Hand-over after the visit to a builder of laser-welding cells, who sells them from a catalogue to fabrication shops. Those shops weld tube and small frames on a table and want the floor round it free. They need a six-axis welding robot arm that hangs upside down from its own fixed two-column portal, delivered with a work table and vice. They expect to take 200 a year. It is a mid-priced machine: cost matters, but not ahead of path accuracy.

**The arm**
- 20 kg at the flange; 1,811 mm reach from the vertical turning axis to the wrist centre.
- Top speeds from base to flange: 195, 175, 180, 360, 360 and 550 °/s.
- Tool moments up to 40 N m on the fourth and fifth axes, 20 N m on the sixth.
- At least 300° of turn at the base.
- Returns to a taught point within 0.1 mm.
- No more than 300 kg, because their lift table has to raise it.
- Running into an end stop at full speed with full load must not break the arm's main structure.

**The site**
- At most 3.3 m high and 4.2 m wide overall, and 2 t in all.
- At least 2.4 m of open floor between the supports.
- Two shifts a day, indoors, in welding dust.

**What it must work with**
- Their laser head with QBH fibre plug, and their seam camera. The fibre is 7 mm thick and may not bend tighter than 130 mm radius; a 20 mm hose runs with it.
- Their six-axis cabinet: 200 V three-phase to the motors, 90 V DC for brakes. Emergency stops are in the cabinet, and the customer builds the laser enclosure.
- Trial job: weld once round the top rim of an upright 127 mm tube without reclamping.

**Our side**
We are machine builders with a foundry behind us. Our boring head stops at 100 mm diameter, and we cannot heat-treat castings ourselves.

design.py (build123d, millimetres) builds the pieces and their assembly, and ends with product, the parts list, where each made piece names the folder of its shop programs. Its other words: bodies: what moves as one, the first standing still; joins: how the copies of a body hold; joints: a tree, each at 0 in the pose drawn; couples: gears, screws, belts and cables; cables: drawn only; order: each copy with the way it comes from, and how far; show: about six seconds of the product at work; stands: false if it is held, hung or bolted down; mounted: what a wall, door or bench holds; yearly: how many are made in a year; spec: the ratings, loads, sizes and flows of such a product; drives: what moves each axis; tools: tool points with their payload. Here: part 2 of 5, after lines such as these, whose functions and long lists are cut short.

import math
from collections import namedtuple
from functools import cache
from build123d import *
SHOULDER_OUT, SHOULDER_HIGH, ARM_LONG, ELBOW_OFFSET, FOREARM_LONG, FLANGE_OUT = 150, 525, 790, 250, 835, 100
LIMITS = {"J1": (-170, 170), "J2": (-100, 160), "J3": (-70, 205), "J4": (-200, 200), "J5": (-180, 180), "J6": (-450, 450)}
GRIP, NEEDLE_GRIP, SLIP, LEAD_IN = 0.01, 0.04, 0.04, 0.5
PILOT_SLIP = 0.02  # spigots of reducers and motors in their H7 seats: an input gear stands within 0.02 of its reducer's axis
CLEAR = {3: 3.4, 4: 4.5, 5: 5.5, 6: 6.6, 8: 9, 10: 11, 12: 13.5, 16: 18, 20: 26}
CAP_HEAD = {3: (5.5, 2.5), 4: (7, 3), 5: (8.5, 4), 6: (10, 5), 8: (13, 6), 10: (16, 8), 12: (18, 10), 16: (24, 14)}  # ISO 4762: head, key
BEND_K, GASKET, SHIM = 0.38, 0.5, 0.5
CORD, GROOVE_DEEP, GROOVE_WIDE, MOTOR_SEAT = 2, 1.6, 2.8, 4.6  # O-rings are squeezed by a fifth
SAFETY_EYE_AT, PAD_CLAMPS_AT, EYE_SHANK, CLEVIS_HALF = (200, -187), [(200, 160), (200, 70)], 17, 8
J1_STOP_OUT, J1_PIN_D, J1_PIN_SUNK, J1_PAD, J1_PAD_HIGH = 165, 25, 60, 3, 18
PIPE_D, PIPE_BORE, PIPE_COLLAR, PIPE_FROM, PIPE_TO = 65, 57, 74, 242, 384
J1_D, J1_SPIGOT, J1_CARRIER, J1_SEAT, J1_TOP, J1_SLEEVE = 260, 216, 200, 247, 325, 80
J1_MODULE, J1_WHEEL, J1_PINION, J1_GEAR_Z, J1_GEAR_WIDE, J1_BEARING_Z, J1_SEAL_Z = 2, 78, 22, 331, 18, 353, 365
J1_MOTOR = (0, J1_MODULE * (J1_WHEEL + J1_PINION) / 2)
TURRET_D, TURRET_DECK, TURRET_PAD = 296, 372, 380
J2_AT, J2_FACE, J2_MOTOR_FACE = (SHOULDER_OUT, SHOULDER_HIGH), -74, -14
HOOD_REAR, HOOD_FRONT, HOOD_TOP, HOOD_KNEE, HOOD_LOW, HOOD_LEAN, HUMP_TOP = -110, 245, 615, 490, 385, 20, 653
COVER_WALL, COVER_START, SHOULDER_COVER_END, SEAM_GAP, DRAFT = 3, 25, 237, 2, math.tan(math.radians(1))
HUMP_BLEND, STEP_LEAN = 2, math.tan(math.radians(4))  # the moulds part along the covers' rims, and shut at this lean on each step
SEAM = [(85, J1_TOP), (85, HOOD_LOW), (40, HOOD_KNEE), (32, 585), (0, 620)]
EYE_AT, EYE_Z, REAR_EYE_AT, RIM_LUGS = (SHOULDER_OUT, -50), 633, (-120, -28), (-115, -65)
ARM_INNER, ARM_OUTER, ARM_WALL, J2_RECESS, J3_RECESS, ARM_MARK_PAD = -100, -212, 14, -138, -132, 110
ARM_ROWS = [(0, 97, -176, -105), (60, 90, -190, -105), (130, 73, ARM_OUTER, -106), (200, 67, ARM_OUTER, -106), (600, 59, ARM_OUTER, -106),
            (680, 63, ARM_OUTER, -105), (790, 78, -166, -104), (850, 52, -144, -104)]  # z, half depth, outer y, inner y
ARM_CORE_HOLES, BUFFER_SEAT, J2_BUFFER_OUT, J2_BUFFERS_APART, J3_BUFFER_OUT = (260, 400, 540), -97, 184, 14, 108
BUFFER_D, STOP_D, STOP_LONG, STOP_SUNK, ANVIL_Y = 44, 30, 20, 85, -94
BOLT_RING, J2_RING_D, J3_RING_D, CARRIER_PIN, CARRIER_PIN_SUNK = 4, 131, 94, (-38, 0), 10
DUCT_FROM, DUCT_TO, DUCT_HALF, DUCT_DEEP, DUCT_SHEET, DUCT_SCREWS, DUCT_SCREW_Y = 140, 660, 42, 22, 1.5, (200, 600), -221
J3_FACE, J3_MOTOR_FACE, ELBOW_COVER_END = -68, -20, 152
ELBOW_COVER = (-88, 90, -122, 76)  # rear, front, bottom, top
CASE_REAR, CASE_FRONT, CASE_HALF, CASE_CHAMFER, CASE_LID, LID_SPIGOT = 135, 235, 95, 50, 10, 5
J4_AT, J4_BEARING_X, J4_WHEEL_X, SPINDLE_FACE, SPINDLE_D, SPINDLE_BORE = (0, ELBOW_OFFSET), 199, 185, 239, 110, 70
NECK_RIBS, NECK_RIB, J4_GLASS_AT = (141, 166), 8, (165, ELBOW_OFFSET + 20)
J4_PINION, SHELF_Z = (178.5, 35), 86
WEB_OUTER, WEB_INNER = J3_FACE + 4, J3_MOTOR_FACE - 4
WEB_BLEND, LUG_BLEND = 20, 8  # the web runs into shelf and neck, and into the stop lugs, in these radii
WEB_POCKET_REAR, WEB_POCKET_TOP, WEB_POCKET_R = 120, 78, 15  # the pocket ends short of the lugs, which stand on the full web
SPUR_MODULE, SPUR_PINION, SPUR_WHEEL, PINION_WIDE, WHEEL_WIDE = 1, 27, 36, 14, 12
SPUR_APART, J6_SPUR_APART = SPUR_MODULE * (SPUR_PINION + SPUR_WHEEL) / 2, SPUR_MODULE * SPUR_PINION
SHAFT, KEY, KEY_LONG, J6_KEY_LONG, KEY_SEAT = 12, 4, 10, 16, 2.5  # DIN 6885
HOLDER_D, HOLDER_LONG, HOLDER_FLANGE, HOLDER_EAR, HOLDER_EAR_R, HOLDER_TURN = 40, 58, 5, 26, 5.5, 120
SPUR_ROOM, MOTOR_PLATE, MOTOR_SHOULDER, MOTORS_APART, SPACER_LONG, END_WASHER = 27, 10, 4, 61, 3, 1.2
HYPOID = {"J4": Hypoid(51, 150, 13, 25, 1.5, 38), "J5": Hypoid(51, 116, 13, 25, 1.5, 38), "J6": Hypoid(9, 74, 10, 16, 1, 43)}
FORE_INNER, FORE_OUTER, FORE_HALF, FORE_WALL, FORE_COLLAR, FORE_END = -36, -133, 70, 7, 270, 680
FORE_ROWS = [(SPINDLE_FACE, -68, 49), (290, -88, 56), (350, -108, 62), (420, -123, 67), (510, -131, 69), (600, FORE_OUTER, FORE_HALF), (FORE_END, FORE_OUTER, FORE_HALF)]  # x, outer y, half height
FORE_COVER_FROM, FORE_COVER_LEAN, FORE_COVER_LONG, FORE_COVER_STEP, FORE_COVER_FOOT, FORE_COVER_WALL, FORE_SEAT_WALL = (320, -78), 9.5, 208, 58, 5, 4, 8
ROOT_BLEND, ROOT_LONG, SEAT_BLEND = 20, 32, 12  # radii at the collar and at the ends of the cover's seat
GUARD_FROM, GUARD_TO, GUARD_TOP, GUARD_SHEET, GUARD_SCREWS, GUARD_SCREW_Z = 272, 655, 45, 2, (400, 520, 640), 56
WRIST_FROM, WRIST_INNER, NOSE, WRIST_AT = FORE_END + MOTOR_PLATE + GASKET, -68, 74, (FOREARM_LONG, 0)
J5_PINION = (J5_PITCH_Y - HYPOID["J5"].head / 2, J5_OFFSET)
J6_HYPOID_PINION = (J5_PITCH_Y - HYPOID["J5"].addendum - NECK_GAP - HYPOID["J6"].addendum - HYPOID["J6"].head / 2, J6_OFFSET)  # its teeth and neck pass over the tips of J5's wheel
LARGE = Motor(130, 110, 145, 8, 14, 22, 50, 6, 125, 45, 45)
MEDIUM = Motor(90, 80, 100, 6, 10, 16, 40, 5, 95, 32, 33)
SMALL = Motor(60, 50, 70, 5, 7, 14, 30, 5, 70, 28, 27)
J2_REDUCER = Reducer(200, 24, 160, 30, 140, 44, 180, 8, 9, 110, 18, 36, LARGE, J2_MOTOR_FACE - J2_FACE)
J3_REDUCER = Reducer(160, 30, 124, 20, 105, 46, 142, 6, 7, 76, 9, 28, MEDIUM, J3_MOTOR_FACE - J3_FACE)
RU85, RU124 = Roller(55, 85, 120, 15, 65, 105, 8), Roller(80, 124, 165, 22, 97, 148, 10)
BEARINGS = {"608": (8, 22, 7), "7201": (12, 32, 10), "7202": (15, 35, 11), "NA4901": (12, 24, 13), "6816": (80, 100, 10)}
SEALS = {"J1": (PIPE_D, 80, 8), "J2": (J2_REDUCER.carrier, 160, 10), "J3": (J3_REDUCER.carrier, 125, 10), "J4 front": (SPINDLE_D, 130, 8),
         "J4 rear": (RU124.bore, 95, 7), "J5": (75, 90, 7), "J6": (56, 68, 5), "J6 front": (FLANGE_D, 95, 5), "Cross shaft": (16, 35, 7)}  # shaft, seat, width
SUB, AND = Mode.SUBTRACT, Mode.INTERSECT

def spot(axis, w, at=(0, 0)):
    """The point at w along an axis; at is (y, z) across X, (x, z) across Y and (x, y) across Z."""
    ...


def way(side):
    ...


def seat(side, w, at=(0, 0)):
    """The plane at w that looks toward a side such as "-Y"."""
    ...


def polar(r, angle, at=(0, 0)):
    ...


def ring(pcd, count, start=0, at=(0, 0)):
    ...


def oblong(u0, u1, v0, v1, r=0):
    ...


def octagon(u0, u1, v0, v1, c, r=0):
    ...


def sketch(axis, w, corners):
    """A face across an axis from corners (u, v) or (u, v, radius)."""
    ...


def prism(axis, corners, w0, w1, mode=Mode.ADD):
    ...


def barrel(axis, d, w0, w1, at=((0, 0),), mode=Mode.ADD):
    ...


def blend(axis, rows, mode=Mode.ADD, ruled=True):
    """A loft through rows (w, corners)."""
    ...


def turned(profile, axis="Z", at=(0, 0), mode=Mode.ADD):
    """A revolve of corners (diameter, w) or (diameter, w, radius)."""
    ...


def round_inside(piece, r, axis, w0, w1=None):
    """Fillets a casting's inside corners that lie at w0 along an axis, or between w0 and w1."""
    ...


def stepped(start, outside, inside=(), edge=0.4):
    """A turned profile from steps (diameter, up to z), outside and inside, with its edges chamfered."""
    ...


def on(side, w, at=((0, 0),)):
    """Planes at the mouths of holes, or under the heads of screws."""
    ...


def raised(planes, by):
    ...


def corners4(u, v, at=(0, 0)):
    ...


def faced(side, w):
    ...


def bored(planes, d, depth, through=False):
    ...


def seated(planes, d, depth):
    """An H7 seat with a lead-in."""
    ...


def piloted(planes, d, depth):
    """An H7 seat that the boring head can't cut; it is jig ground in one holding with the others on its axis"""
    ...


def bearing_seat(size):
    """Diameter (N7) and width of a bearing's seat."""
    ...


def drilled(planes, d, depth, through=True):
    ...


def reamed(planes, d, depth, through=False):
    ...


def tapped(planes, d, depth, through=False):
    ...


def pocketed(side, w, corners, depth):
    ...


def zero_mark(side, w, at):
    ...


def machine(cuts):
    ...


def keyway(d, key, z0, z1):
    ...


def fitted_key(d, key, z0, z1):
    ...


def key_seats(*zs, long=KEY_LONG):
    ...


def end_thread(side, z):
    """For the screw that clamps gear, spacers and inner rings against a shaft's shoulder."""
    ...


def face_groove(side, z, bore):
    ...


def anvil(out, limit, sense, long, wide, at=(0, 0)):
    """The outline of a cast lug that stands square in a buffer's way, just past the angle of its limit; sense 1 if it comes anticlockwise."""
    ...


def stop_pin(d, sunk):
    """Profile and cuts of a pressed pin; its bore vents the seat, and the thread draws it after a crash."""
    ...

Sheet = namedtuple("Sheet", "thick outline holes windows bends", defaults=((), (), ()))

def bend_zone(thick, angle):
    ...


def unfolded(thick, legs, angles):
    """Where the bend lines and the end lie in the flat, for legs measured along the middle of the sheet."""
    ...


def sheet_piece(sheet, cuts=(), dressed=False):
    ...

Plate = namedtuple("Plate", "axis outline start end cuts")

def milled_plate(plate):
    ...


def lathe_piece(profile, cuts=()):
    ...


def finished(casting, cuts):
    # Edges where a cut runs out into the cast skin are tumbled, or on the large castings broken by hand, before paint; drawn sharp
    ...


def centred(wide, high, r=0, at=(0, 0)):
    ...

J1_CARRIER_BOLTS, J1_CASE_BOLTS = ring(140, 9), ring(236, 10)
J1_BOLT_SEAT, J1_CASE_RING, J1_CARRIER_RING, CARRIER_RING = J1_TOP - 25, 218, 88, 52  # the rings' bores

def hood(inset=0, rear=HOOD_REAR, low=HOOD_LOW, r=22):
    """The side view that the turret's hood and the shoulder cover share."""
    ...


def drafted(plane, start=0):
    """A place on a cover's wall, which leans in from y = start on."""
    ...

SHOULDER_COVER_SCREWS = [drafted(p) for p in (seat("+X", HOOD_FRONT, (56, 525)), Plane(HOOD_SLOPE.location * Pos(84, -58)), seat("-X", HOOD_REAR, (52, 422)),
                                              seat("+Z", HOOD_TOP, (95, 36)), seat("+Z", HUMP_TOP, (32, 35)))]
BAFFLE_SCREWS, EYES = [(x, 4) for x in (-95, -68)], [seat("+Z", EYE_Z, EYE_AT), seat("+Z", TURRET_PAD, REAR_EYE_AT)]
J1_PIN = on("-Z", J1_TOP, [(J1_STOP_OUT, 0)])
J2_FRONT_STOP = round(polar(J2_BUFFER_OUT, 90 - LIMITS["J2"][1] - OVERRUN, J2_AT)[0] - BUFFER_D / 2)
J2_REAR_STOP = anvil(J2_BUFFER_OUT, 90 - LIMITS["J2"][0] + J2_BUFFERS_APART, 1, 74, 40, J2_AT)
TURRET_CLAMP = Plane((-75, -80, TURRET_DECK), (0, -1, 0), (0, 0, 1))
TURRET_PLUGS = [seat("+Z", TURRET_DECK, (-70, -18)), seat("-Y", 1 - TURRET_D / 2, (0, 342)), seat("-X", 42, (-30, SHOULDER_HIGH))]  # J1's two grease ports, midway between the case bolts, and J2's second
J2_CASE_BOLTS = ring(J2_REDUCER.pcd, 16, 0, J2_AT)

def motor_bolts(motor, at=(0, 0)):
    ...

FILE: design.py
@cache
def turret_casting():
    with BuildPart() as turret:
        prism("Y", hood(0, 42, J1_TOP + 5, 8), J2_FACE + 4, 90)
        prism("X", [(-90, J1_TOP), *SEAM, (-90, SEAM[-1][1])], 0, 300, AND)
        turned([(0, J2_FACE), (208, J2_FACE), (208, -34, 10), (170, -19), (0, -19)], "Y", J2_AT)
        prism("Y", hood(11, 0, TURRET_DECK - 11), J2_MOTOR_FACE - 4, 100, SUB)
        round_inside(turret, 6, "Y", J2_MOTOR_FACE - 4)
        prism("Y", centred(136, 136, 14, J2_AT), J2_MOTOR_FACE - 6, J2_MOTOR_FACE)
        round_inside(turret, 3, "Y", J2_MOTOR_FACE - 4)
        turned([(0, J1_TOP), (J1_D + 4, J1_TOP), (J1_D + 8, J1_TOP + 3), (TURRET_D, J1_TOP + 3, 4), (TURRET_D - 4, TURRET_DECK, 8), (0, TURRET_DECK)])
        round_inside(turret, 4, "Z", TURRET_DECK)
        prism("Z", centred(132, 132, 14, J1_MOTOR), J1_TOP + 8, TURRET_PAD)
        barrel("Z", 100, TURRET_DECK - 2, TURRET_PAD - 2)
        prism("Y", [(-55, TURRET_DECK - 4), (62, TURRET_DECK - 4), (62, 560), (46, 560), (25, 440, 60)], J2_FACE + 6, -52)  # buttress
        prism("Y", [(100, J1_TOP + 7, 5), (160, J1_TOP + 7, 3), (164, J1_TOP + 1, 3), (J2_FRONT_STOP, J1_TOP + 1, 3), (J2_FRONT_STOP, 378, 5), (100, 378, 5)], ANVIL_Y, J2_FACE + 8)
        prism("Y", J2_REAR_STOP, ANVIL_Y, -54)
        barrel("Z", J1_PIN_D + 18, J1_TOP, J1_TOP + 15, [(J1_STOP_OUT, 0)])
        low, high = TURRET_DECK - 16, J1_TOP + J1_PIN_SUNK + 14
        prism("Y", [(J1_STOP_OUT - 28, low), (J1_STOP_OUT + 26, low), (J1_STOP_OUT + 41, high), (J1_STOP_OUT - 28, high, 8)], -30, 30)  # the stop pin's boss
        for angle in RIM_LUGS:
            barrel("Z", 34, J1_TOP + 8, TURRET_DECK - 10, [polar(TURRET_D / 2 - 9, angle)])
        blend("Z", [(z, centred(wide, 30, 5, EYE_AT)) for z, wide in ((600, 64), (EYE_Z, 46))])
        barrel("Z", 30, TURRET_DECK - 4, TURRET_PAD, [REAR_EYE_AT])
        round_inside(turret, 4, "X", -140, -100)
        for screw, (back, down) in zip(SHOULDER_COVER_SCREWS, ((36, 11), (36, 11), (12, 58), (40, 11))):
            extrude(screw.offset(-COVER_WALL) * sketch("Z", 0, oblong(-back, 10, -11, down, 5)), 14, dir=-screw.z_dir)
    return turret.part


TURRET_CLAMP_HOLES = drilled(on("+Z", TURRET_DECK, [J1_CASE_BOLTS[k] for k in (5, 6, 8)]), 8.5, TURRET_DECK - J1_TOP)
TURRET_CUTS = [faced("-Z", J1_TOP), piloted(on("-Z", J1_TOP), J1_SPIGOT, 5), bored(on("-Z", J1_TOP + 5), 168, J1_BEARING_Z - J1_TOP - 5),
               seated(on("-Z", J1_BEARING_Z), *bearing_seat("6816")), bored(on("-Z", J1_SEAL_Z - 2), 92, 2), seated(on("-Z", J1_SEAL_Z), *SEALS["J1"][1:]), bored(on("-Z", J1_SEAL_Z + 8), PIPE_D + 5, TURRET_PAD - J1_SEAL_Z - 8, True),
               tapped(on("-Z", J1_TOP, J1_CASE_BOLTS), 10, 19), reamed(J1_PIN, J1_PIN_D, J1_PIN_SUNK),
               zero_mark("-X", -TURRET_D / 2 - 0.5, (0, J1_TOP + 13)), zero_mark("+X", SHOULDER_OUT + 105, (J2_FACE + 8, SHOULDER_HIGH)),
               faced("+Z", TURRET_PAD), faced("+Z", EYE_Z),
               piloted(on("+Z", TURRET_PAD, [J1_MOTOR]), LARGE.pilot, MOTOR_SEAT), bored(on("+Z", TURRET_PAD - MOTOR_SEAT, [J1_MOTOR]), 52, TURRET_PAD - MOTOR_SEAT - J1_TOP - 4),
               tapped(on("+Z", TURRET_PAD, motor_bolts(LARGE, J1_MOTOR)), LARGE.screw, 19),
               *(tapped([eye], 10, EYE_SHANK + 3) for eye in EYES), tapped(on("+Z", TURRET_DECK, BAFFLE_SCREWS), 5, 10),
               faced("-Y", J2_FACE), piloted(on("-Y", J2_FACE, [J2_AT]), J2_REDUCER.spigot, J2_REDUCER.spigot_long + 2),
               bored(on("-Y", J2_FACE + J2_REDUCER.spigot_long + 2, [J2_AT]), 50, 28, True), tapped(on("-Y", J2_FACE, J2_CASE_BOLTS), 8, 13),
               faced("+Y", J2_MOTOR_FACE), piloted(on("+Y", J2_MOTOR_FACE, [J2_AT]), LARGE.pilot, MOTOR_SEAT), tapped(on("+Y", J2_MOTOR_FACE, motor_bolts(LARGE, J2_AT)), LARGE.screw, 19),
               tapped(raised(SHOULDER_COVER_SCREWS[:-1], -COVER_WALL), 5, 14, True),
               tapped([TURRET_CLAMP], 8, 12),
               tapped(TURRET_PLUGS[:1], 10, TURRET_DECK - J1_BEARING_Z, True), drilled(TURRET_PLUGS[1:2], 8.5, 64), drilled(TURRET_PLUGS[2:], 8.5, 84), tapped(raised(TURRET_PLUGS[1:], 1), 10, 13)]


def make_turret():
    return finished(turret_casting(), [TURRET_CLAMP_HOLES, *TURRET_CUTS])


SHOULDER_COVER_CUTS = [drilled(SHOULDER_COVER_SCREWS, CLEAR[5], COVER_WALL + 1)]


@cache
def shoulder_form(wall=0):
    """The shoulder cover's outside, or with a wall its inside, as a solid."""
    end, bevel = SHOULDER_COVER_END - wall, SHOULDER_COVER_END - 36 - 0.4 * wall
    with BuildPart() as form:
        blend("Y", [(0, hood(wall)), (bevel, hood(wall + DRAFT * bevel)), (end, hood(36 + 0.4 * wall))])
        fillet(form.edges().filter_by(Plane.XZ).filter_by_position(Axis.Y, bevel - 1, end + 1), 10 - wall)
        blend("Y", [(y, oblong(HOOD_REAR + 10 + wall + narrow, 75 - wall - narrow, 540 + narrow, top - wall, 20 - wall)) for y, narrow, top in
                    ((0, 0, HUMP_TOP), (150, 3, HUMP_TOP - 150 * DRAFT), (162 - 0.3 * wall, 4, 646), (202 - 0.5 * wall, 14, 604))])
        round_inside(form, HUMP_BLEND + wall, "Z", HOOD_TOP - 10, HOOD_TOP)
    return form.part


def shoulder_openings():
    """What the cover leaves free: the turret's hood, the baffle, and the J1 motor's flange."""
    rear, deep = HOOD_REAR - 60, 169
    with BuildPart() as openings:
        prism("X", [(-10, J1_TOP), *((y + SEAM_GAP, z) for y, z in SEAM), (-10, SEAM[-1][1])], 40, 300)
        prism("Z", [(rear, 0), (84, 0), (78, COVER_START), (rear, COVER_START)], 300, HUMP_TOP + 60)
        blend("Y", [(y, oblong(rear, 69 + k, 300, HOOD_LOW + 18 + k)) for y, k in ((0, deep * STEP_LEAN), (deep, 0))])
    return openings.part


def shoulder_moulding():
    with BuildPart() as cover:
        add(shoulder_form())
        add(shoulder_form(COVER_WALL), mode=SUB)
        add(shoulder_openings(), mode=SUB)
    return cover.part


def make_shoulder_cover():
    return finished(shoulder_moulding(), SHOULDER_COVER_CUTS)


BAFFLE_SHEET, BAFFLE_HIGH = 3, 237
BAFFLE_BEND, BAFFLE_END = unfolded(BAFFLE_SHEET, [BAFFLE_HIGH - BAFFLE_SHEET / 2, 30 - BAFFLE_SHEET / 2], [90])
BAFFLE = Plane((0, COVER_START - 1, TURRET_DECK + BAFFLE_HIGH), (-1, 0, 0), (0, -1, 0))
LIP_BEND, LIP_END = unfolded(BAFFLE_SHEET, [HUMP_TOP - COVER_WALL - 0.8 - BAFFLE.origin.Z - BAFFLE_SHEET / 2, 21], [90])  # the lip under the cover's hump
TURRET_BAFFLE = Sheet(BAFFLE_SHEET, [(-40, -LIP_END, 4), (76, -LIP_END, 4), (76, -31), (98, -31, 12), (98, 0, 4), (108, 8, 4), (108, BAFFLE_END, 4), (55, BAFFLE_END, 4), (55, 130, 20), (-40, 130, 4)],
                      [(CLEAR[5], [(-x, BAFFLE_END - 10) for x, _ in BAFFLE_SCREWS])], bends=[((55, BAFFLE_BEND), (108, BAFFLE_BEND), 90), ((76, -LIP_BEND), (-40, -LIP_BEND), -90)])
TURRET_BAFFLE_CUTS = [tapped([Plane(BAFFLE.location.inverse() * SHOULDER_COVER_SCREWS[-1].offset(-COVER_WALL).location)], 5, BAFFLE_SHEET + 1, True)]


def make_turret_baffle():
    return sheet_piece(TURRET_BAFFLE, TURRET_BAFFLE_CUTS)


def make_eyebolt():
    with BuildPart() as eye:
        turned([(0, -EYE_SHANK), (10, -EYE_SHANK), (10, 0), (25, 0), (25, 4), (16, 9), (0, 9)])
        with Locations(seat("Y", 0, (0, 24))):
            Torus(17, 4.5)
    return eye.part


# ---------------------------------------------------------------- servomotors: flange at z = 0, shaft toward +Z, plugs toward +X
def motor_section(m):
    return octagon(-m.side / 2, m.side / 2, -m.side / 2, m.side / 2, round(0.31 * m.side), 3)


def make_motor_stator(m):
    with BuildPart() as stator:
        prism("Z", centred(m.side, m.side, m.screw), -m.flange, 0)
        prism("Z", motor_section(m), -m.case, -m.flange)
        turned(stepped(-1, [(m.pilot - PILOT_SLIP, 3)]))
        barrel("Z", m.shaft + 3.1, -m.case, 3, mode=SUB)
        barrel("Z", m.side / 2 + 1, 8 - m.case, -m.flange - 4, mode=SUB)
        barrel("Z", CLEAR[m.screw], -m.flange, 0, motor_bolts(m), SUB)
    return stator.part


def draw_thread(m):
    """The thread in the larger shafts' ends, by which a screw draws the input gear on."""
    return [tapped(on("+Z", m.shaft_long), 6, 16)] * (m is not SMALL)


def make_motor_rotor(m):
    disc = -m.case - m.brake / 2
    with BuildPart() as rotor:
        turned(stepped(-m.case - m.brake - 8, [(m.shaft, disc - 2), (m.side * 0.6, disc + 2), (m.shaft + 3, 8.1 - m.case), (m.side / 2, -m.flange - 4.1), (m.shaft + 3, MOTOR_SHOULDER), (m.shaft - 2 * GRIP, m.shaft_long)]))
        fitted_key(m.shaft, m.key, m.shaft_long * 0.6, m.shaft_long - 2)
        machine(draw_thread(m))
    return rotor.part


def power_plug(m):
    return Vector(m.side * 0.68, 0, -m.case - m.brake / 2)


def encoder_plug(m):
    return Vector(m.side * 0.56, 0, -m.case - m.brake - m.cap * 0.4)


def make_motor_brake(m):
    plug = power_plug(m)
    with BuildPart() as brake:
        prism("Z", motor_section(m), -m.case - m.brake, -m.case)
        prism("X", centred(m.side * 0.3, m.brake * 0.7, 3, (0, plug.Z)), 0, plug.X)
        barrel("Z", m.shaft + 4, -m.case - m.brake, -m.case, mode=SUB)
        barrel("Z", m.side * 0.6 + 2, plug.Z - 2.2, plug.Z + 2.2, mode=SUB)
    return brake.part


def make_motor_encoder(m):
    back, plug = -m.case - m.brake, encoder_plug(m)
    with BuildPart() as cap:
        blend("Z", [(back - m.cap * z, octagon(-m.side * f, m.side * f, -m.side * f, m.side * f, m.side * f * 0.58, 2)) for z, f in ((0, 0.45), (0.15, 0.45), (0.2, 0.39), (0.8, 0.37), (1, 0.29))])
        barrel("X", m.cap * 0.45, 0, plug.X, [(0, plug.Z)])
        barrel("Z", m.side * 0.45, back - m.cap * 0.7, back, mode=SUB)
    return cap.part


# ---------------------------------------------------------------- J2 and J3 reducers: z = 0 on the housing, +Z toward the upper arm
def make_reducer_case(r):
    seal = SEALS["J2" if r is J2_REDUCER else "J3"]
    with BuildPart() as case:
        turned(stepped(-r.spigot_long, [(r.spigot - PILOT_SLIP, -9), (r.spigot - 3.2, -6.2), (r.spigot - PILOT_SLIP, 0), (r.d, r.thick)],
                       [(r.carrier + 0.1, -3), (r.carrier + 10.1, 9), (r.carrier + 0.1, r.thick - seal[2]), (seal[1], r.thick)], 0.3))
        bolts = on("+Z", r.thick, ring(r.pcd, 16))
        machine([bored(bolts, CAP_HEAD[r.screw][0] + 1, r.sunk), drilled(bolts, CLEAR[r.screw], r.thick)])
    return case.part


def carrier_threads(r):
    return tapped(on("+Z", r.out, ring(r.out_pcd, r.out_count)), 10, 22)


def make_reducer_carrier(r):
    with BuildPart() as carrier:
        turned(stepped(1 - r.spigot_long, [(r.carrier - PILOT_SLIP, -2.95), (r.carrier + 10, 8.95), (r.carrier - PILOT_SLIP, r.out)], [(r.sleeve + 2, r.out)]))
        face_groove("+Z", r.out, CARRIER_RING)
        machine([carrier_threads(r), reamed(on("+Z", r.out, [CARRIER_PIN]), 8, CARRIER_PIN_SUNK)])
    return carrier.part


def make_reducer_input(r):
    start, tip = 12 - r.motor_back, r.motor.shaft_long - r.motor_back
    with BuildPart() as gear:
        turned(stepped(start, [(r.sleeve, tip + 8), (r.sleeve - 14, r.out - 20), (r.sleeve - 6, r.out - 6)]))
        barrel("Z", r.motor.shaft - GRIP, start, tip, mode=SUB)
        barrel("Z", CLEAR[6], tip, r.out, mode=SUB)
        keyway(r.motor.shaft, r.motor.key, start, tip)
    return gear.part


def make_o_ring(bore, cord):
    with BuildPart() as o_ring:
        Torus((bore + cord) / 2, cord / 2)
    return o_ring.part


def make_spigot_o_ring(r):
    return make_o_ring(r.spigot - 2 * GROOVE_DEEP, CORD)


# ---------------------------------------------------------------- upper arm
J3_ON_ARM, J2_OUT, J3_OUT, GREASE_ROOM = (0, ARM_LONG), J2_FACE - J2_REDUCER.out, J3_FACE - J3_REDUCER.out, 6
ARM_BUFFERS = [polar(J2_BUFFER_OUT, 90), polar(J2_BUFFER_OUT, 90 + J2_BUFFERS_APART), (0, ARM_LONG - J3_BUFFER_OUT)]
DUCT_CLAMPS, DUCT_CLAMP_HOLES = [(0, DUCT_FROM + 25), (0, DUCT_TO - 25)], [(-22, 0), (22, 0)]
DUCT_CLAMP_SCREWS = [(x, z) for _, z in DUCT_CLAMPS for x, _ in DUCT_CLAMP_HOLES]
DUCT_LUGS = [seat(side, s * (DUCT_HALF - DUCT_SHEET), (DUCT_SCREW_Y, z)) for side, s in (("+X", 1), ("-X", -1)) for z in DUCT_SCREWS]


@cache
def upper_arm_casting():
    with BuildPart() as arm:
        blend("Z", [(z, octagon(-x, x, outer, inner, 13, 10)) for z, x, outer, inner in ARM_ROWS])
        turned([(0, ARM_INNER), (212, ARM_INNER, 4), (212, -138, 4), (202, -144, 4), (198, -186, 12), (0, -186)], "Y")
        round_inside(arm, 2, "Z", 0, 120)
        turned([(0, ARM_INNER), (172, ARM_INNER, 4), (168, -142, 12), (0, -142)], "Y", J3_ON_ARM)
        prism("X", oblong(ARM_INNER - 22, ARM_INNER - 1, -18, 18, 4), 95, ARM_MARK_PAD)
        for s in (-1, 1):
            blend("X", [(s * x, oblong(-174 + k, -138, k - 26, 26 - k, 6)) for x, k in ((94, 0), (104, 4))])  # pads on the hub
        for lug in DUCT_LUGS:
            extrude(lug * sketch("Z", 0, oblong(-8, 14, -12, 12, 4)), 13, dir=-lug.z_dir)
        room = [(104, 72, -200, -106), *ARM_ROWS[2:-2], (712, 64, -196, -105)]
        blend("Z", [(z, octagon(ARM_WALL - x, x - ARM_WALL, outer + ARM_WALL, inner - ARM_WALL, 9, 6)) for z, x, outer, inner in room], SUB)
        round_inside(arm, 5, "Z", room[-1][0])
        round_inside(arm, 5, "Z", room[0][0])
        for at in ARM_BUFFERS:
            turned([(0, BUFFER_SEAT), (STOP_D + 20, BUFFER_SEAT), (STOP_D + 22, BUFFER_SEAT - 15), (STOP_D + 16, BUFFER_SEAT - 32), (STOP_D + 16, ARM_OUTER + 12), (0, ARM_OUTER + 12)], "Y", at)  # ties both walls
        for z in ARM_CORE_HOLES:
            prism("Y", centred(30, 40, 15, (0, z)), -125, ARM_INNER, SUB)
        turned([(0, J2_RECESS - 2), (140, J2_RECESS - 2, 3), (146, -230), (0, -230)], "Y", mode=SUB)
        turned([(0, J3_RECESS - 2), (102, J3_RECESS - 2, 3), (106, -230), (0, -230)], "Y", J3_ON_ARM, SUB)
        for out, at in ((J2_OUT, (0, 0)), (J3_OUT, J3_ON_ARM)):
            turned([(0, ARM_INNER), (46, ARM_INNER), (44, out - GREASE_ROOM, 3), (0, out - GREASE_ROOM)], "Y", at, SUB)
    return arm.part


J2_OUT_BOLTS, J3_OUT_BOLTS = ring(J2_REDUCER.out_pcd, J2_REDUCER.out_count), ring(J3_REDUCER.out_pcd, J3_REDUCER.out_count, 0, J3_ON_ARM)
BUFFERS, ARM_USER_THREADS = on("+Y", BUFFER_SEAT, ARM_BUFFERS), on("+Y", ARM_ROWS[3][3], [(0, 590)])
GREASE_HOLES = [tapped(on("-Y", recess, [at]), 10, out - GREASE_ROOM - recess, True) for recess, out, at in ((J2_RECESS, J2_OUT, (0, 0)), (J3_RECESS, J3_OUT, J3_ON_ARM))]
UPPER_ARM_CUTS = [faced("+Y", BUFFER_SEAT), faced("+Y", ARM_INNER), piloted(on("+Y", ARM_INNER), J2_REDUCER.carrier, ARM_INNER - J2_OUT),
                  piloted(on("+Y", ARM_INNER, [J3_ON_ARM]), J3_REDUCER.carrier, ARM_INNER - J3_OUT),
                  drilled(on("+Y", J2_OUT, J2_OUT_BOLTS), CLEAR[10], J2_OUT - J2_RECESS), drilled(on("+Y", J3_OUT, J3_OUT_BOLTS), CLEAR[10], J3_OUT - J3_RECESS),
                  reamed(on("+Y", J2_OUT, [CARRIER_PIN]), 8, 11), reamed(on("+Y", J3_OUT, [(CARRIER_PIN[0], ARM_LONG)]), 8, 11),
                  zero_mark("+X", ARM_MARK_PAD + 1, (ARM_INNER - 10, 0)), zero_mark("-X", -86.5, (ARM_INNER - 10, ARM_LONG)),
                  piloted(BUFFERS, STOP_D, STOP_SUNK), tapped(on("-Y", ARM_OUTER, DUCT_CLAMP_SCREWS), 4, 9),
                  bored(on("-Y", J2_RECESS - 2), J2_RING_D + 1, 2), bored(on("-Y", J3_RECESS - 2, [J3_ON_ARM]), J3_RING_D + 1, 2), tapped(DUCT_LUGS, 5, 13, True),
                  tapped(ARM_USER_THREADS, 8, ARM_WALL + 1, True), *GREASE_HOLES]


def make_upper_arm():
    return finished(upper_arm_casting(), UPPER_ARM_CUTS)


def make_duct_clamp():
    with BuildPart() as clamp:
        prism("Z", centred(60, 12, 2), 0, 19)
        prism("Y", oblong(-15, 15, 2.5, 17.5, 2), -6, 6, SUB)
        machine([bored(on("+Z", 19, DUCT_CLAMP_HOLES), 8, 14), drilled(on("+Z", 5, DUCT_CLAMP_HOLES), CLEAR[4], 5)])
    return clamp.part


# Hard rings spread the 38 kN of each class 12.9 screw over the casting, at 105 MPa. At a friction of 0.15 J2's joint holds 5600 N m and J3's 1950.
J2_BOLT_RING, J3_BOLT_RING = (Sheet(BOLT_RING, centred(d, d, d / 2), [(CLEAR[10], ring(r.out_pcd, r.out_count)), (r.out_pcd - 28, [(0, 0)])])
                              for d, r in ((J2_RING_D, J2_REDUCER), (J3_RING_D, J3_REDUCER)))


def make_j2_bolt_ring():
    return sheet_piece(J2_BOLT_RING)


def make_j3_bolt_ring():
    return sheet_piece(J3_BOLT_RING)


# A urethane sleeve on this pin meets a cast lug of the turret or the elbow. From full speed, stretched out with 20 kg, J2's strikes with 100 kN,
# and the forearm runs on against J3's brake with most of the 655 J: 440 MPa in the pin, 190 in its seat (which bears 270), 75 behind the lug's face.
STOP_PIN = stop_pin(STOP_D, STOP_SUNK)


def make_stop_pin():
    return lathe_piece(*STOP_PIN)


def make_stop_buffer():
    with BuildPart() as buffer:
        turned([(STOP_D - 0.4, 0), (BUFFER_D, 0), (BUFFER_D, STOP_LONG, 2), (STOP_D - 0.4, STOP_LONG)])
    return buffer.part


def channel(thick, x0, x1, legs, angles, screws, screw, from_edge, notch=None):
    """A cover folded alike to both sides of X; legs run from its middle outward. A notch (long, wide) clears both corners at x0."""
    *lines, edge = unfolded(thick, legs, angles)
    bends = [(*((x0, s * y), (x1, s * y))[::s], angle) for y, angle in list(zip(lines, angles))[::-1] for s in (1, -1)]
    start = [(x0, notch[1] - edge, 4), (x0 + notch[0], notch[1] - edge, 4), (x0 + notch[0], -edge, 4)] if notch else [(x0, -edge, 4)]
    return Sheet(thick, [*start, (x1, -edge, 4), (x1, edge, 4), *((x, -y, r) for x, y, r in start[::-1])], [(CLEAR[screw], [(x, s * (edge - from_edge)) for x in screws for s in (-1, 1)])], bends=bends)


HARNESS_DUCT = channel(DUCT_SHEET, DUCT_FROM, DUCT_TO, [DUCT_HALF - DUCT_SHEET / 2, DUCT_DEEP - 2 - DUCT_SHEET / 2], [90], DUCT_SCREWS, 5, ARM_OUTER - 2 - DUCT_SCREW_Y)


def make_harness_duct():
    return sheet_piece(HARNESS_DUCT, dressed=True)


# ---------------------------------------------------------------- elbow and J4
def elbow_side(inset=0):
    """The side view of the J3 motor's cover."""
    rear, front, low, top = ELBOW_COVER
    r = max(24 - inset, 8)
    return [(rear + inset, low + inset, r), (front - 34 - inset * 0.4, low + inset, r), (front - inset, low + 34 + inset * 0.4, r), (front - inset, top - inset, r), (rear + inset, top - inset, r)]


def gear_case(inset=0, at=J4_AT):
    half = CASE_HALF - inset
    return octagon(at[0] - half, at[0] + half, at[1] - half, at[1] + half, CASE_CHAMFER - inset * 0.6, 8)


ELBOW_COVER_START = J3_MOTOR_FACE - 2
ELBOW_COVER_SCREWS = [drafted(p, ELBOW_COVER_START) for p in (seat("-Z", ELBOW_COVER[2], (-10, 2)), seat("+Z", ELBOW_COVER[3], (0, 2)), seat("-X", ELBOW_COVER[0], (2, -20)))]
ELBOW_COVER_CUTS = [drilled(ELBOW_COVER_SCREWS, CLEAR[5], COVER_WALL + 1)]
J4_MOTOR = (J4_PINION[0], J4_PINION[1] + SPUR_APART)
J4_SPUR_ROOM = [(J4_PINION[0] + s * x, J4_PINION[1] + y, 9) for s in (1, -1) for x, y in [(13, -22), (33, -7), (33, 7), (13, SPUR_APART + 17)][::s]]
J4_PLATE_AT = (J4_PINION[0], J4_PINION[1] + 20)
J4_PLATE_OUTLINE, J4_PLATE_SCREWS = centred(90, 100, 8, J4_PLATE_AT), corners4(37, 41, J4_PLATE_AT)
J4_PLATE_DOWELS = [(J4_MOTOR[0] + s * 37, J4_MOTOR[1] + 14) for s in (-1, 1)]
LID_SCREWS, BOX_SCREWS = ring(186, 8, 22.5), [(y, SHELF_Z + 10) for y in (55, 110)]
J3_STOPS = [anvil(J3_BUFFER_OUT + 2, -90 - end, sense, 40, 34) for end, sense in zip(LIMITS["J3"], (1, -1))]
WEB_EDGE, WEB_BOSS = ((100, -92), (CASE_FRONT - 4, 70)), seat("+Z", 148, (92, -44))  # the boss takes a user's bracket
WEB_WAY = (spot("Y", 0, WEB_EDGE[1]) - spot("Y", 0, WEB_EDGE[0])).normalized()
ELBOW_CLAMP = Plane(spot("Y", -44, WEB_EDGE[1]) - WEB_WAY * 20, way("+Y"), way("+Y").cross(WEB_WAY))
SHELF_CLAMP, J3_PLUG = Plane((CASE_REAR - 3, 64, 108), (0, 0, 1), (-1, 0, 0)), seat("-X", ELBOW_COVER[0] - 2, (-34, 0))
J4_GLASS = seat("+Y", CASE_HALF + 2, J4_GLASS_AT)
J4_RING_BOLTS = ring(RU124.outer_pcd, RU124.count, 0, J4_AT)


HOLDER_OUT = HOLDER_FLANGE + SHIM


def holder_seat(side, floor, at, turn, through):
    """The bore for a pinion's holder in the floor of its spur room, the threads for its flange, and the way on to the wheel."""
    mouth, deep = on(side, floor, [at]), HOLDER_LONG - HOLDER_OUT + 0.5
    return [seated(mouth, HOLDER_D, deep), drilled(raised(mouth, -deep), 22, through), tapped(on(side, floor, ring(2 * HOLDER_EAR, 2, turn, at)), 5, 13)]

@cache
def elbow_casting():
    with BuildPart() as elbow:
        prism("Y", [(-60, -40, 20), (20, -92, 20), *((*p, 16) for p in WEB_EDGE), (CASE_FRONT - 4, 180), (CASE_REAR + 4, 180), (CASE_REAR + 4, 150, WEB_BLEND), (20, 92, 30), (-60, 55, 20)], WEB_OUTER, WEB_INNER)
        for stop in J3_STOPS:
            prism("Y", stop, ANVIL_Y, WEB_OUTER)
        round_inside(elbow, LUG_BLEND, "Y", WEB_OUTER)
        prism("X", [(-30, SHELF_Z + 3), (128, SHELF_Z + 3, 4), (128, 112, 4), (116, 124, 4), (-30, 124)], CASE_REAR - 3, CASE_FRONT)  # shelf over the J4 motor
        fillet(elbow.edges(Select.NEW).filter_by_position(Axis.Y, WEB_INNER, 0).sort_by(Axis.Z)[:2], WEB_BLEND)  # under and behind the shelf
        blend("X", [(CASE_REAR, gear_case()), (CASE_FRONT - 16, gear_case()), (CASE_FRONT, gear_case(9))])
        turned([(0, J3_FACE), (168, J3_FACE), (172, -40), (0, -40)], "Y")
        blend("Y", [(-54, elbow_side(10)), (-44, elbow_side(-2)), (J3_MOTOR_FACE - 3, elbow_side(-2))])
        prism("Y", centred(96, 96, 12), J3_MOTOR_FACE - 5, J3_MOTOR_FACE)
        round_inside(elbow, 2, "Y", J3_MOTOR_FACE - 3)
        prism("Z", oblong(CASE_REAR + 3, CASE_FRONT - 3, -62, 60, 14), SHELF_Z + 4, 185)  # neck
        prism("Z", J4_PLATE_OUTLINE, SHELF_Z, SHELF_Z + 5)
        round_inside(elbow, 2, "Z", 124)
        blend("Y", [(-70, oblong(152, 218, 100, 152, 10)), (8, oblong(156, 214, 103, 149, 10))], SUB)
        round_inside(elbow, 5, "Y", 8)
        for x in NECK_RIBS:
            prism("X", [(-56, 88), (1 - CASE_HALF, 135, 20), (1 - CASE_HALF, 212), (-56, 212)], x, x + NECK_RIB)
        turned([(0, CASE_HALF - 2), (36, CASE_HALF - 2), (32, CASE_HALF + 5, 2), (0, CASE_HALF + 5)], "Y", J4_GLASS_AT)
        blend("Y", [(y, [(168, 16 + 2 * k, WEB_POCKET_R), (206 - 2 * k, 62, 8), (196 - k, WEB_POCKET_TOP - k, 6),
                         (WEB_POCKET_REAR + k, WEB_POCKET_TOP - k, WEB_POCKET_R - k), (WEB_POCKET_REAR + k, 44 + k, WEB_POCKET_R - k)]) for y, k in ((J3_FACE, 0), (-38, 2))], SUB)
        round_inside(elbow, 5, "Y", -38)
        turned([(0, 100), (26, 100), (24, WEB_BOSS.origin.Z, 3), (0, WEB_BOSS.origin.Z)], "Z", tuple(WEB_BOSS.origin))
        for screw in ELBOW_COVER_SCREWS:
            extrude(screw.offset(-COVER_WALL) * sketch("Z", 0, oblong(-32, 10, -11, 11, 5)), 12, dir=-screw.z_dir)
    return elbow.part


ELBOW_CLAMP_HOLES = drilled(on("-Y", -38, [(135, 58), (178, 58)]), 8.5, 14)  # in the web's pocket; they hold the casting down while the motor's side is cut
J4_WALL, CASE_BORE = J4_BEARING_X + RU124.wide, RU124.d + 3
ELBOW_CUTS = [faced("-Y", J3_FACE), piloted(on("-Y", J3_FACE), J3_REDUCER.spigot, J3_REDUCER.spigot_long + 2), bored(on("-Y", J3_FACE + J3_REDUCER.spigot_long + 2), 40, 26, True),
              tapped(on("-Y", J3_FACE, ring(J3_REDUCER.pcd, 16)), 6, 15),
              faced("+Y", J3_MOTOR_FACE), piloted(on("+Y", J3_MOTOR_FACE), MEDIUM.pilot, MOTOR_SEAT), tapped(on("+Y", J3_MOTOR_FACE, motor_bolts(MEDIUM)), MEDIUM.screw, 17),
              faced("-X", CASE_REAR), bored(on("-X", CASE_REAR, [J4_AT]), CASE_BORE - 1, J4_BEARING_X - CASE_REAR),
              piloted(on("-X", CASE_REAR, [J4_AT]), CASE_BORE, LID_SPIGOT + 1), piloted(on("-X", J4_BEARING_X, [J4_AT]), RU124.d, RU124.wide),
              tapped(on("-X", CASE_REAR, [(y, z + ELBOW_OFFSET) for y, z in LID_SCREWS]), 5, 12),
              faced("+X", CASE_FRONT), seated(on("+X", CASE_FRONT, [J4_AT]), *SEALS["J4 front"][1:]), bored(on("+X", CASE_FRONT - 8, [J4_AT]), RU124.middle + 2, 6, True),
              bored(on("+X", CASE_FRONT, J4_RING_BOLTS), 10, 5), drilled(on("+X", CASE_FRONT - 5, J4_RING_BOLTS), CLEAR[5], CASE_FRONT - 5 - J4_WALL), tapped(on("+X", CASE_FRONT, BOX_SCREWS), 5, 10),
              faced("-Z", SHELF_Z), pocketed("-Z", SHELF_Z, J4_SPUR_ROOM, SPUR_ROOM),
              *holder_seat("-Z", SHELF_Z + SPUR_ROOM, J4_PINION, 0, 16), tapped([WEB_BOSS], 8, 14),
              zero_mark("-X", -85.5, (J3_FACE + 7, 0)), zero_mark("+Z", ELBOW_OFFSET + CASE_HALF + 1, (CASE_FRONT - 23, 0)),
              tapped(on("-Z", SHELF_Z, J4_PLATE_SCREWS), 5, 12), reamed(on("-Z", SHELF_Z, J4_PLATE_DOWELS), 4, 8),
              tapped([ELBOW_CLAMP], 8, 11), tapped([SHELF_CLAMP], 8, 12), drilled([J3_PLUG], 8.5, 71), tapped([J3_PLUG], 10, 12),
              tapped(raised(ELBOW_COVER_SCREWS, -COVER_WALL), 5, 12, True), bored([J4_GLASS.offset(3)], 21, 3), tapped([J4_GLASS], 12, 18, True),
              tapped(on("+Z", ELBOW_OFFSET + CASE_HALF, [(165, 0)]) + on("+Y", CASE_HALF, [(165, ELBOW_OFFSET - 20)]), 10, 16, True)]
OIL_PLUGS = ELBOW_CUTS[-1].planes


def make_elbow_housing():
    return finished(elbow_casting(), [ELBOW_CLAMP_HOLES, *ELBOW_CUTS])


@cache
def elbow_form(wall=0):
    end = ELBOW_COVER_END - wall
    with BuildPart() as form:
        blend("Y", [(y, elbow_side(wall + DRAFT * (y - ELBOW_COVER_START))) for y in (ELBOW_COVER_START, end)])
        fillet(form.faces().sort_by(Axis.Y)[-1].edges(), 18 - wall)
    return form.part


def elbow_opening():
    """The motor's leads pass here"""
    front, flare = ELBOW_COVER[1], 60 * STEP_LEAN
    with BuildPart() as opening:
        prism("X", [(-30, -70 - flare), (30, -70, 8), (30, -25, 8), (-30, flare - 25)], front - 10, front + 60)
    return opening.part


def elbow_moulding():
    with BuildPart() as cover:
        add(elbow_form())
        add(elbow_form(COVER_WALL), mode=SUB)
        add(elbow_opening(), mode=SUB)
    return cover.part


def make_elbow_cover():
    return finished(elbow_moulding(), ELBOW_COVER_CUTS)


# The box round the J4 motor and the harness plugs; its flat has x along the elbow's Y, and y against its Z.
BOX_SHEET = 2.5
BOX_SIDE_BEND, BOX_SIDE_END = unfolded(BOX_SHEET, [140, 140], [90])
BOX_FLOOR_BEND, BOX_FLOOR_END = unfolded(BOX_SHEET, [84, 140], [90])
BOX_RELIEF = bend_zone(BOX_SHEET, 90) / 2 + 0.5
ELBOW_BOX = Sheet(BOX_SHEET, [(-18, -22, 3), (38, -22, 8), (38, -104, 3), (128, -104, 3), (128, -78, 3), (BOX_SIDE_END, -78, 3), (BOX_SIDE_END, BOX_FLOOR_BEND - BOX_RELIEF),
                              (BOX_SIDE_BEND - BOX_RELIEF, BOX_FLOOR_BEND - BOX_RELIEF), (BOX_SIDE_BEND - BOX_RELIEF, BOX_FLOOR_END), (-18, BOX_FLOOR_END, 3)],
                  [(CLEAR[5], [(y, -z) for y, z in BOX_SCREWS])],
                  bends=[((BOX_SIDE_BEND, BOX_FLOOR_BEND - BOX_RELIEF), (BOX_SIDE_BEND, -78), 90), ((-18, BOX_FLOOR_BEND), (BOX_SIDE_BEND - BOX_RELIEF, BOX_FLOOR_BEND), 90)])


def make_elbow_box():
    return sheet_piece(ELBOW_BOX)


def small_motor_seat(side, w, at, thick):
    return [seated(on(side, w, [at]), SMALL.pilot, MOTOR_SEAT), bored(raised(on(side, w, [at]), -MOTOR_SEAT), 32, thick - MOTOR_SEAT, True)]


# The lid's spigot and its seal's seat are cut in one set-up, so the lip runs within 0.05 of the spindle's axis
GEAR_CASE_LID = Sheet(CASE_LID + LID_SPIGOT, gear_case(0, (0, 0)), [(RU124.bore + 4, [(0, 0)])])
GEAR_CASE_LID_CUTS = [faced("+Z", CASE_LID), drilled(on("+Z", CASE_LID, LID_SCREWS), CLEAR[5], CASE_LID), seated(on("+Z", GEAR_CASE_LID.thick), *SEALS["J4 rear"][1:])]
LID_GASKET = Sheet(GASKET, gear_case(0, (0, 0)), [(CLEAR[5], LID_SCREWS), (CASE_BORE + 1, [(0, 0)])])
J4_MOTOR_FACE = SHELF_Z - GASKET - MOTOR_PLATE
J4_MOTOR_PLATE = Plate("Z", J4_PLATE_OUTLINE, J4_MOTOR_FACE, SHELF_Z - GASKET, [
    *small_motor_seat("-Z", J4_MOTOR_FACE, J4_MOTOR, MOTOR_PLATE), tapped(on("-Z", J4_MOTOR_FACE, motor_bolts(SMALL, J4_MOTOR)), 5, MOTOR_PLATE, True),
    drilled(on("-Z", J4_MOTOR_FACE, J4_PLATE_SCREWS), CLEAR[5], MOTOR_PLATE), reamed(on("-Z", J4_MOTOR_FACE, J4_PLATE_DOWELS), 4, MOTOR_PLATE, True)])
J4_PLATE_GASKET = Sheet(GASKET, J4_MOTOR_PLATE.outline, [(CLEAR[5], J4_PLATE_SCREWS), (CLEAR[4], J4_PLATE_DOWELS)], [J4_SPUR_ROOM])


def make_j4_plate_gasket():
    return sheet_piece(J4_PLATE_GASKET)


def make_lid_gasket():
    return sheet_piece(LID_GASKET)


def make_gear_case_lid():
    with BuildPart() as lid:
        prism("Z", GEAR_CASE_LID.outline, 0, CASE_LID)
        turned(stepped(0, [(CASE_BORE - SLIP, GEAR_CASE_LID.thick)], edge=LEAD_IN))
        barrel("Z", GEAR_CASE_LID.holes[0][0], 0, GEAR_CASE_LID.thick, mode=SUB)
        machine(GEAR_CASE_LID_CUTS)
    return lid.part


def make_j4_motor_plate():
    return milled_plate(J4_MOTOR_PLATE)


SPINDLE_BOLTS = ring(RU124.inner_pcd, RU124.count)
J4_SPINDLE = stepped(CASE_REAR - CASE_LID - 2 - SPINDLE_FACE, [(RU124.bore - GRIP, J4_WALL - SPINDLE_FACE), (SPINDLE_D, 0), (RU124.bore - SLIP, 5)], [(SPINDLE_BORE, 5)], 1)
J4_SPINDLE_CUTS = [drilled(on("+Z", 0, SPINDLE_BOLTS), CLEAR[5], SPINDLE_FACE - J4_WALL)]


def make_j4_spindle():
    return lathe_piece(J4_SPINDLE, J4_SPINDLE_CUTS)


PINION_SHANK, _, PINION_BEARING = BEARINGS["7202"]
PINION_COLLAR, HOLDER_WAIST = PINION_SHANK + 5, HOLDER_D / 2 + 0.2
PINION_HOLDER = stepped(0, [(2 * (HOLDER_EAR + HOLDER_EAR_R) + 1, HOLDER_FLANGE), (HOLDER_D - SLIP, HOLDER_LONG)],
                        [bearing_seat("7202"), (30, HOLDER_LONG - PINION_BEARING), (bearing_seat("7202")[0], HOLDER_LONG)])
EAR_SLANT = math.asin((HOLDER_WAIST - HOLDER_EAR_R) / HOLDER_EAR)
HOLDER_OUTLINE = [c for s in (1, -1) for c in ((s * HOLDER_WAIST / math.sin(EAR_SLANT), 0, HOLDER_EAR_R), (0, s * HOLDER_WAIST / math.cos(EAR_SLANT), HOLDER_WAIST))]
HOLDER_CUTS = [drilled(on("-Z", 0, ring(2 * HOLDER_EAR, 2)), CLEAR[5], HOLDER_FLANGE)]
SPACER_RING = stepped(0, [(PINION_COLLAR, SPACER_LONG)], [(SHAFT + 0.2, SPACER_LONG)], 0.2)
PRELOAD_LONG = HOLDER_LONG - 2 * PINION_BEARING  # matched to its holder and bearings for 150 N of preload; the end screw's force goes through it, not through the balls
PRELOAD_SPACER = stepped(0, [(PINION_COLLAR, PRELOAD_LONG)], [(PINION_SHANK + 0.2, PRELOAD_LONG)], 0.2)


def make_pinion_holder():
    with BuildPart() as holder:
        turned(PINION_HOLDER)
        prism("Z", HOLDER_OUTLINE, 0, HOLDER_LONG, AND)
        machine(HOLDER_CUTS)
    return holder.part


def make_spacer_ring():
    return lathe_piece(SPACER_RING)


def make_preload_spacer():
    return lathe_piece(PRELOAD_SPACER)


PINION_KEY, PINION_TAIL = -SPACER_LONG - WHEEL_WIDE / 2, 0.2 - SPACER_LONG - WHEEL_WIDE


def make_hypoid_pinion(h):
    """z = 0 is the back of its holder; the neck is as thick as the head's tips."""
    tip = HOLDER_LONG + h.reach
    with BuildPart() as pinion:
        turned(stepped(PINION_TAIL, [(SHAFT + GRIP, 0.5), (PINION_SHANK + GRIP, HOLDER_LONG), (PINION_COLLAR, HOLDER_LONG + 4), (h.head + 2 * h.addendum, tip - h.head_long), (h.head - 0.2, tip)]))
        machine([*key_seats(PINION_KEY), end_thread("-Z", PINION_TAIL)])
    return pinion.part


def make_j4_hypoid_wheel():
    thick = J4_BEARING_X - SHIM - J4_WHEEL_X
    with BuildPart() as wheel:
        turned(stepped(0, [(HYPOID["J4"].wheel, thick - 1.5), (118, thick)], [(RU124.bore, thick)]))
        barrel("Z", CLEAR[5], 0, thick, SPINDLE_BOLTS, SUB)
    return wheel.part


# Shims under each holder's flange set the pinion's depth, and one behind each wheel sets 0.02 of backlash; they are chosen from 0.3 to 0.7 at assembly
J4_SHIM = Sheet(SHIM, centred(116, 116, 58), [(CLEAR[5], SPINDLE_BOLTS), (RU124.bore + 1, [(0, 0)])])


def make_j4_shim():
    return sheet_piece(J4_SHIM)


# ---------------------------------------------------------------- forearm
# The two motors stand side by side on one plate, which leads their heat into forearm and wrist case
J5_MOTOR, J6_MOTOR = ((y + math.sqrt(apart ** 2 - (s * MOTORS_APART / 2 - z) ** 2), s * MOTORS_APART / 2) for (y, z), apart, s in ((J5_PINION, SPUR_APART, -1), (J6_HYPOID_PINION, J6_SPUR_APART, 1)))
EAR_FROM, EAR_TO, EAR_HALF = -100, FORE_INNER - 4, 87
WRIST_BOLTS = [(y, s * (EAR_HALF - 8)) for y in (EAR_FROM + 10, EAR_TO - 10) for s in (-1, 1)]
WRIST_DOWELS = [((EAR_FROM + EAR_TO) / 2, s * (EAR_HALF - 12)) for s in (-1, 1)]
GUARD_HOLES = on("+Y", FORE_INNER, [(x, s * GUARD_SCREW_Z) for x in GUARD_SCREWS for s in (-1, 1)])
FOREARM_CLAMP = seat("+Y", FORE_INNER, (445, 0))  # low on the wall, so that 50 stay free under the guard
FORE_SEAT = Plane((*FORE_COVER_FROM, 0), (*polar(1, -FORE_COVER_LEAN), 0), (*polar(1, -90 - FORE_COVER_LEAN), 0))
FORE_COVER_SCREWS = [(FORE_COVER_LONG / 2 + (k - 1.5) * FORE_COVER_STEP, s * z) for k, z in enumerate((54, 59, 62, 63)) for s in (-1, 1)]
FORE_COVER_HOLES = [Plane(FORE_SEAT.location * Pos(*p)) for p in FORE_COVER_SCREWS]
USER_THREADS = on("+Z", FORE_HALF + 0.5, corners4(25, 18, (575, -76)))


def fore_section(outer, half, wall=0):
    r = min(22, (FORE_INNER - outer) * 0.6) - wall
    return [(outer + wall, wall - half, r), (FORE_INNER - wall, wall - half, 4), (FORE_INNER - wall, half - wall, 4), (outer + wall, half - wall, r)]


def joint_face():
    """The forearm's end with its two bolt ears."""
    low = [(FORE_OUTER, -FORE_HALF, 18), (EAR_FROM, -FORE_HALF, 6.5), (EAR_FROM, -EAR_HALF, 8), (EAR_TO, -EAR_HALF, 8), (FORE_INNER, 6 - FORE_HALF, 8)]
    return low + [(y, -z, r) for y, z, r in low[::-1]]


def fore_loft(wall=0, mode=Mode.ADD):
    blend("X", [(x, fore_section(outer, half, wall)) for x, outer, half in FORE_ROWS[bool(wall):]], mode, ruled=False)


def over_seat(corners, start, mode):
    extrude(FORE_SEAT * sketch("Z", start, corners), 80, dir=FORE_SEAT.z_dir, mode=mode)


def cover_field(more, start, r, mode, back=0):
    """All that lies over the cover's seat, longer by more at each end, where it curves up with the radius r, and by back toward the collar."""
    extrude(FORE_SEAT * sketch("Y", -90, oblong(-more - back, FORE_COVER_LONG + more, start, 80, r)), 180, dir=FORE_SEAT.y_dir, mode=mode)


def scallops(wide, start):
    for u, v in FORE_COVER_SCREWS:
        over_seat(centred(wide, wide + 20, wide / 2, (u, v + math.copysign(10, v))), start, SUB)


@cache
def forearm_cover_casting():
    """It carries the forearm's outside on over its seat, which is z = 0."""
    with BuildPart() as room:
        cover_field(-1 - FORE_COVER_WALL, FORE_COVER_WALL, SEAT_BLEND - FORE_COVER_WALL, Mode.ADD)
        cover_field(-SEAT_BLEND - FORE_COVER_WALL - 0.5, -1, 0, Mode.ADD)
        fore_loft(FORE_COVER_WALL, AND)
        scallops(10 + 2 * FORE_COVER_WALL, -2)
    with BuildPart() as shell:
        fore_loft()
        cover_field(-1, 0, SEAT_BLEND, AND)
        add(room.part, mode=SUB)
        scallops(10, FORE_COVER_FOOT)
    with BuildPart() as cover:
        add(FORE_SEAT.to_local_coords(shell.part.solid()))
    return cover.part


FOREARM_COVER_CUTS = [faced("-Z", 0), drilled(on("-Z", 0, FORE_COVER_SCREWS), CLEAR[4], FORE_COVER_FOOT)]


def make_forearm_cover():
    return finished(forearm_cover_casting(), FOREARM_COVER_CUTS)


@cache
def forearm_casting():
    """With 20 kg held out level, 210 N m about its weak axis give 14 MPa in the blends and 35 at J3's peak, where the cast skin endures 55."""
    with BuildPart() as room:
        fore_loft(FORE_WALL)
        cover_field(2 * FORE_SEAT_WALL, -FORE_SEAT_WALL, SEAT_BLEND + 2 * FORE_SEAT_WALL, SUB, 60)
    with BuildPart() as arm:
        fore_loft()
        cover_field(0, 0, SEAT_BLEND, SUB)
        blend("X", [(x, octagon(-h, h, -h, h, h * 0.58, 12)) for x, h in ((SPINDLE_FACE, 64), (FORE_COLLAR - 8, 66), (FORE_COLLAR, 63))])
        prism("Z", [(FORE_COLLAR - 2, FORE_INNER + 26), (FORE_COLLAR + 2, FORE_INNER + 4, ROOT_BLEND), (FORE_COLLAR + ROOT_LONG, FORE_INNER - 1), (FORE_COLLAR - 2, FORE_INNER - 5)], -49, 49)
        blend("X", [(x, oblong(EAR_FROM, EAR_TO, -h, h, 8)) for x, h in ((FORE_END - 75, FORE_HALF - 4), (FORE_END - 22, EAR_HALF), (FORE_END, EAR_HALF))])
        round_inside(arm, 2, "X", FORE_END - 75, FORE_END)
        add(room.part, mode=SUB)
        round_inside(arm, 3, "X", FORE_ROWS[1][0])
        extrude(FOREARM_CLAMP.offset(-2) * Face(Wire.make_circle(11)), 18, dir=way("-Y"))
        over_seat(oblong(70, FORE_COVER_LONG - SEAT_BLEND - 3, -42, 42, 20), -FORE_SEAT_WALL - 1, SUB)  # a hand reaches the J5 motor's plugs through here
        for window in (oblong(472, 542, -38, 6, 16), oblong(552, 616, 10, 48, 14)):
            prism("Y", window, FORE_INNER - FORE_WALL - 2, FORE_INNER, SUB)  # for the motors' leads
    return arm.part


FOREARM_CUTS = [faced("-X", SPINDLE_FACE), seated(on("-X", SPINDLE_FACE), RU124.bore, 6), bored(on("-X", SPINDLE_FACE + 6), SPINDLE_BORE, FORE_COLLAR + ROOT_BLEND - SPINDLE_FACE, True),
                tapped(on("-X", SPINDLE_FACE, SPINDLE_BOLTS), 5, 14),
                faced("+X", FORE_END), tapped(on("+X", FORE_END, WRIST_BOLTS), 6, 15), reamed(on("+X", FORE_END, WRIST_DOWELS), 4, 8), tapped(GUARD_HOLES, 4, FORE_WALL + 1, True),
                tapped([FOREARM_CLAMP], 8, 12), tapped(FORE_COVER_HOLES, 4, 9), tapped(USER_THREADS, 5, FORE_WALL + 2, True), zero_mark("+Z", 66, (SPINDLE_FACE + 11, 0))]


def make_forearm():
    return finished(forearm_casting(), FOREARM_CUTS)


CONDUIT_GUARD = channel(GUARD_SHEET, GUARD_FROM, GUARD_TO, [20, 25 * math.sqrt(2), GUARD_TOP - FORE_INNER - GUARD_SHEET - 25, 17], [45, 45, -90], GUARD_SCREWS, 4, 62 - GUARD_SCREW_Z, (ROOT_LONG - 2, ROOT_BLEND + 16))


def make_conduit_guard():
    return sheet_piece(CONDUIT_GUARD, dressed=True)


WRIST_MOTOR_PLATE = Plate("X", joint_face(), FORE_END, WRIST_FROM - GASKET, [
    *(cut for at in (J5_MOTOR, J6_MOTOR) for cut in small_motor_seat("-X", FORE_END, at, MOTOR_PLATE)),
    tapped(on("-X", FORE_END, motor_bolts(SMALL, J5_MOTOR) + motor_bolts(SMALL, J6_MOTOR)), 5, MOTOR_PLATE, True),
    drilled(on("-X", FORE_END, WRIST_BOLTS), CLEAR[6], MOTOR_PLATE), reamed(on("-X", FORE_END, WRIST_DOWELS), 4, MOTOR_PLATE, True)])
WRIST_SPUR_ROOM = [(FORE_OUTER + 4.4, -63, 18), (-82, -63, 12), (-58, -42, 12), (-58, -20, 12), (-71, 48, 15), (FORE_OUTER + 4.4, 48, 9)]
WRIST_PLATE_GASKET = Sheet(GASKET, joint_face(), [(CLEAR[6], WRIST_BOLTS), (CLEAR[4], WRIST_DOWELS)], [WRIST_SPUR_ROOM])


def make_wrist_plate_gasket():
    return sheet_piece(WRIST_PLATE_GASKET)


def make_wrist_motor_plate():
    return milled_plate(WRIST_MOTOR_PLATE)


# ---------------------------------------------------------------- wrist
WRIST_COVER_SCREWS = [polar(NOSE - 6.5, a, WRIST_AT) for a in range(-120, 121, 40)] + [(FOREARM_LONG - back, z) for back, z in ((84, -54), (111, -6), (99, 42), (84, 54))]
WRIST_COVER_SEAT = FORE_OUTER - 4
SPUR_FLOOR, SIGHT_GLASS = WRIST_FROM + SPUR_ROOM, seat("-Y", FORE_OUTER - 10, polar(48, 110, WRIST_AT))
WRIST_OIL_PLUGS = [seat(side, s * NOSE, (FOREARM_LONG - 5, -106)) for side, s in (("+Z", 1), ("-Z", -1))]
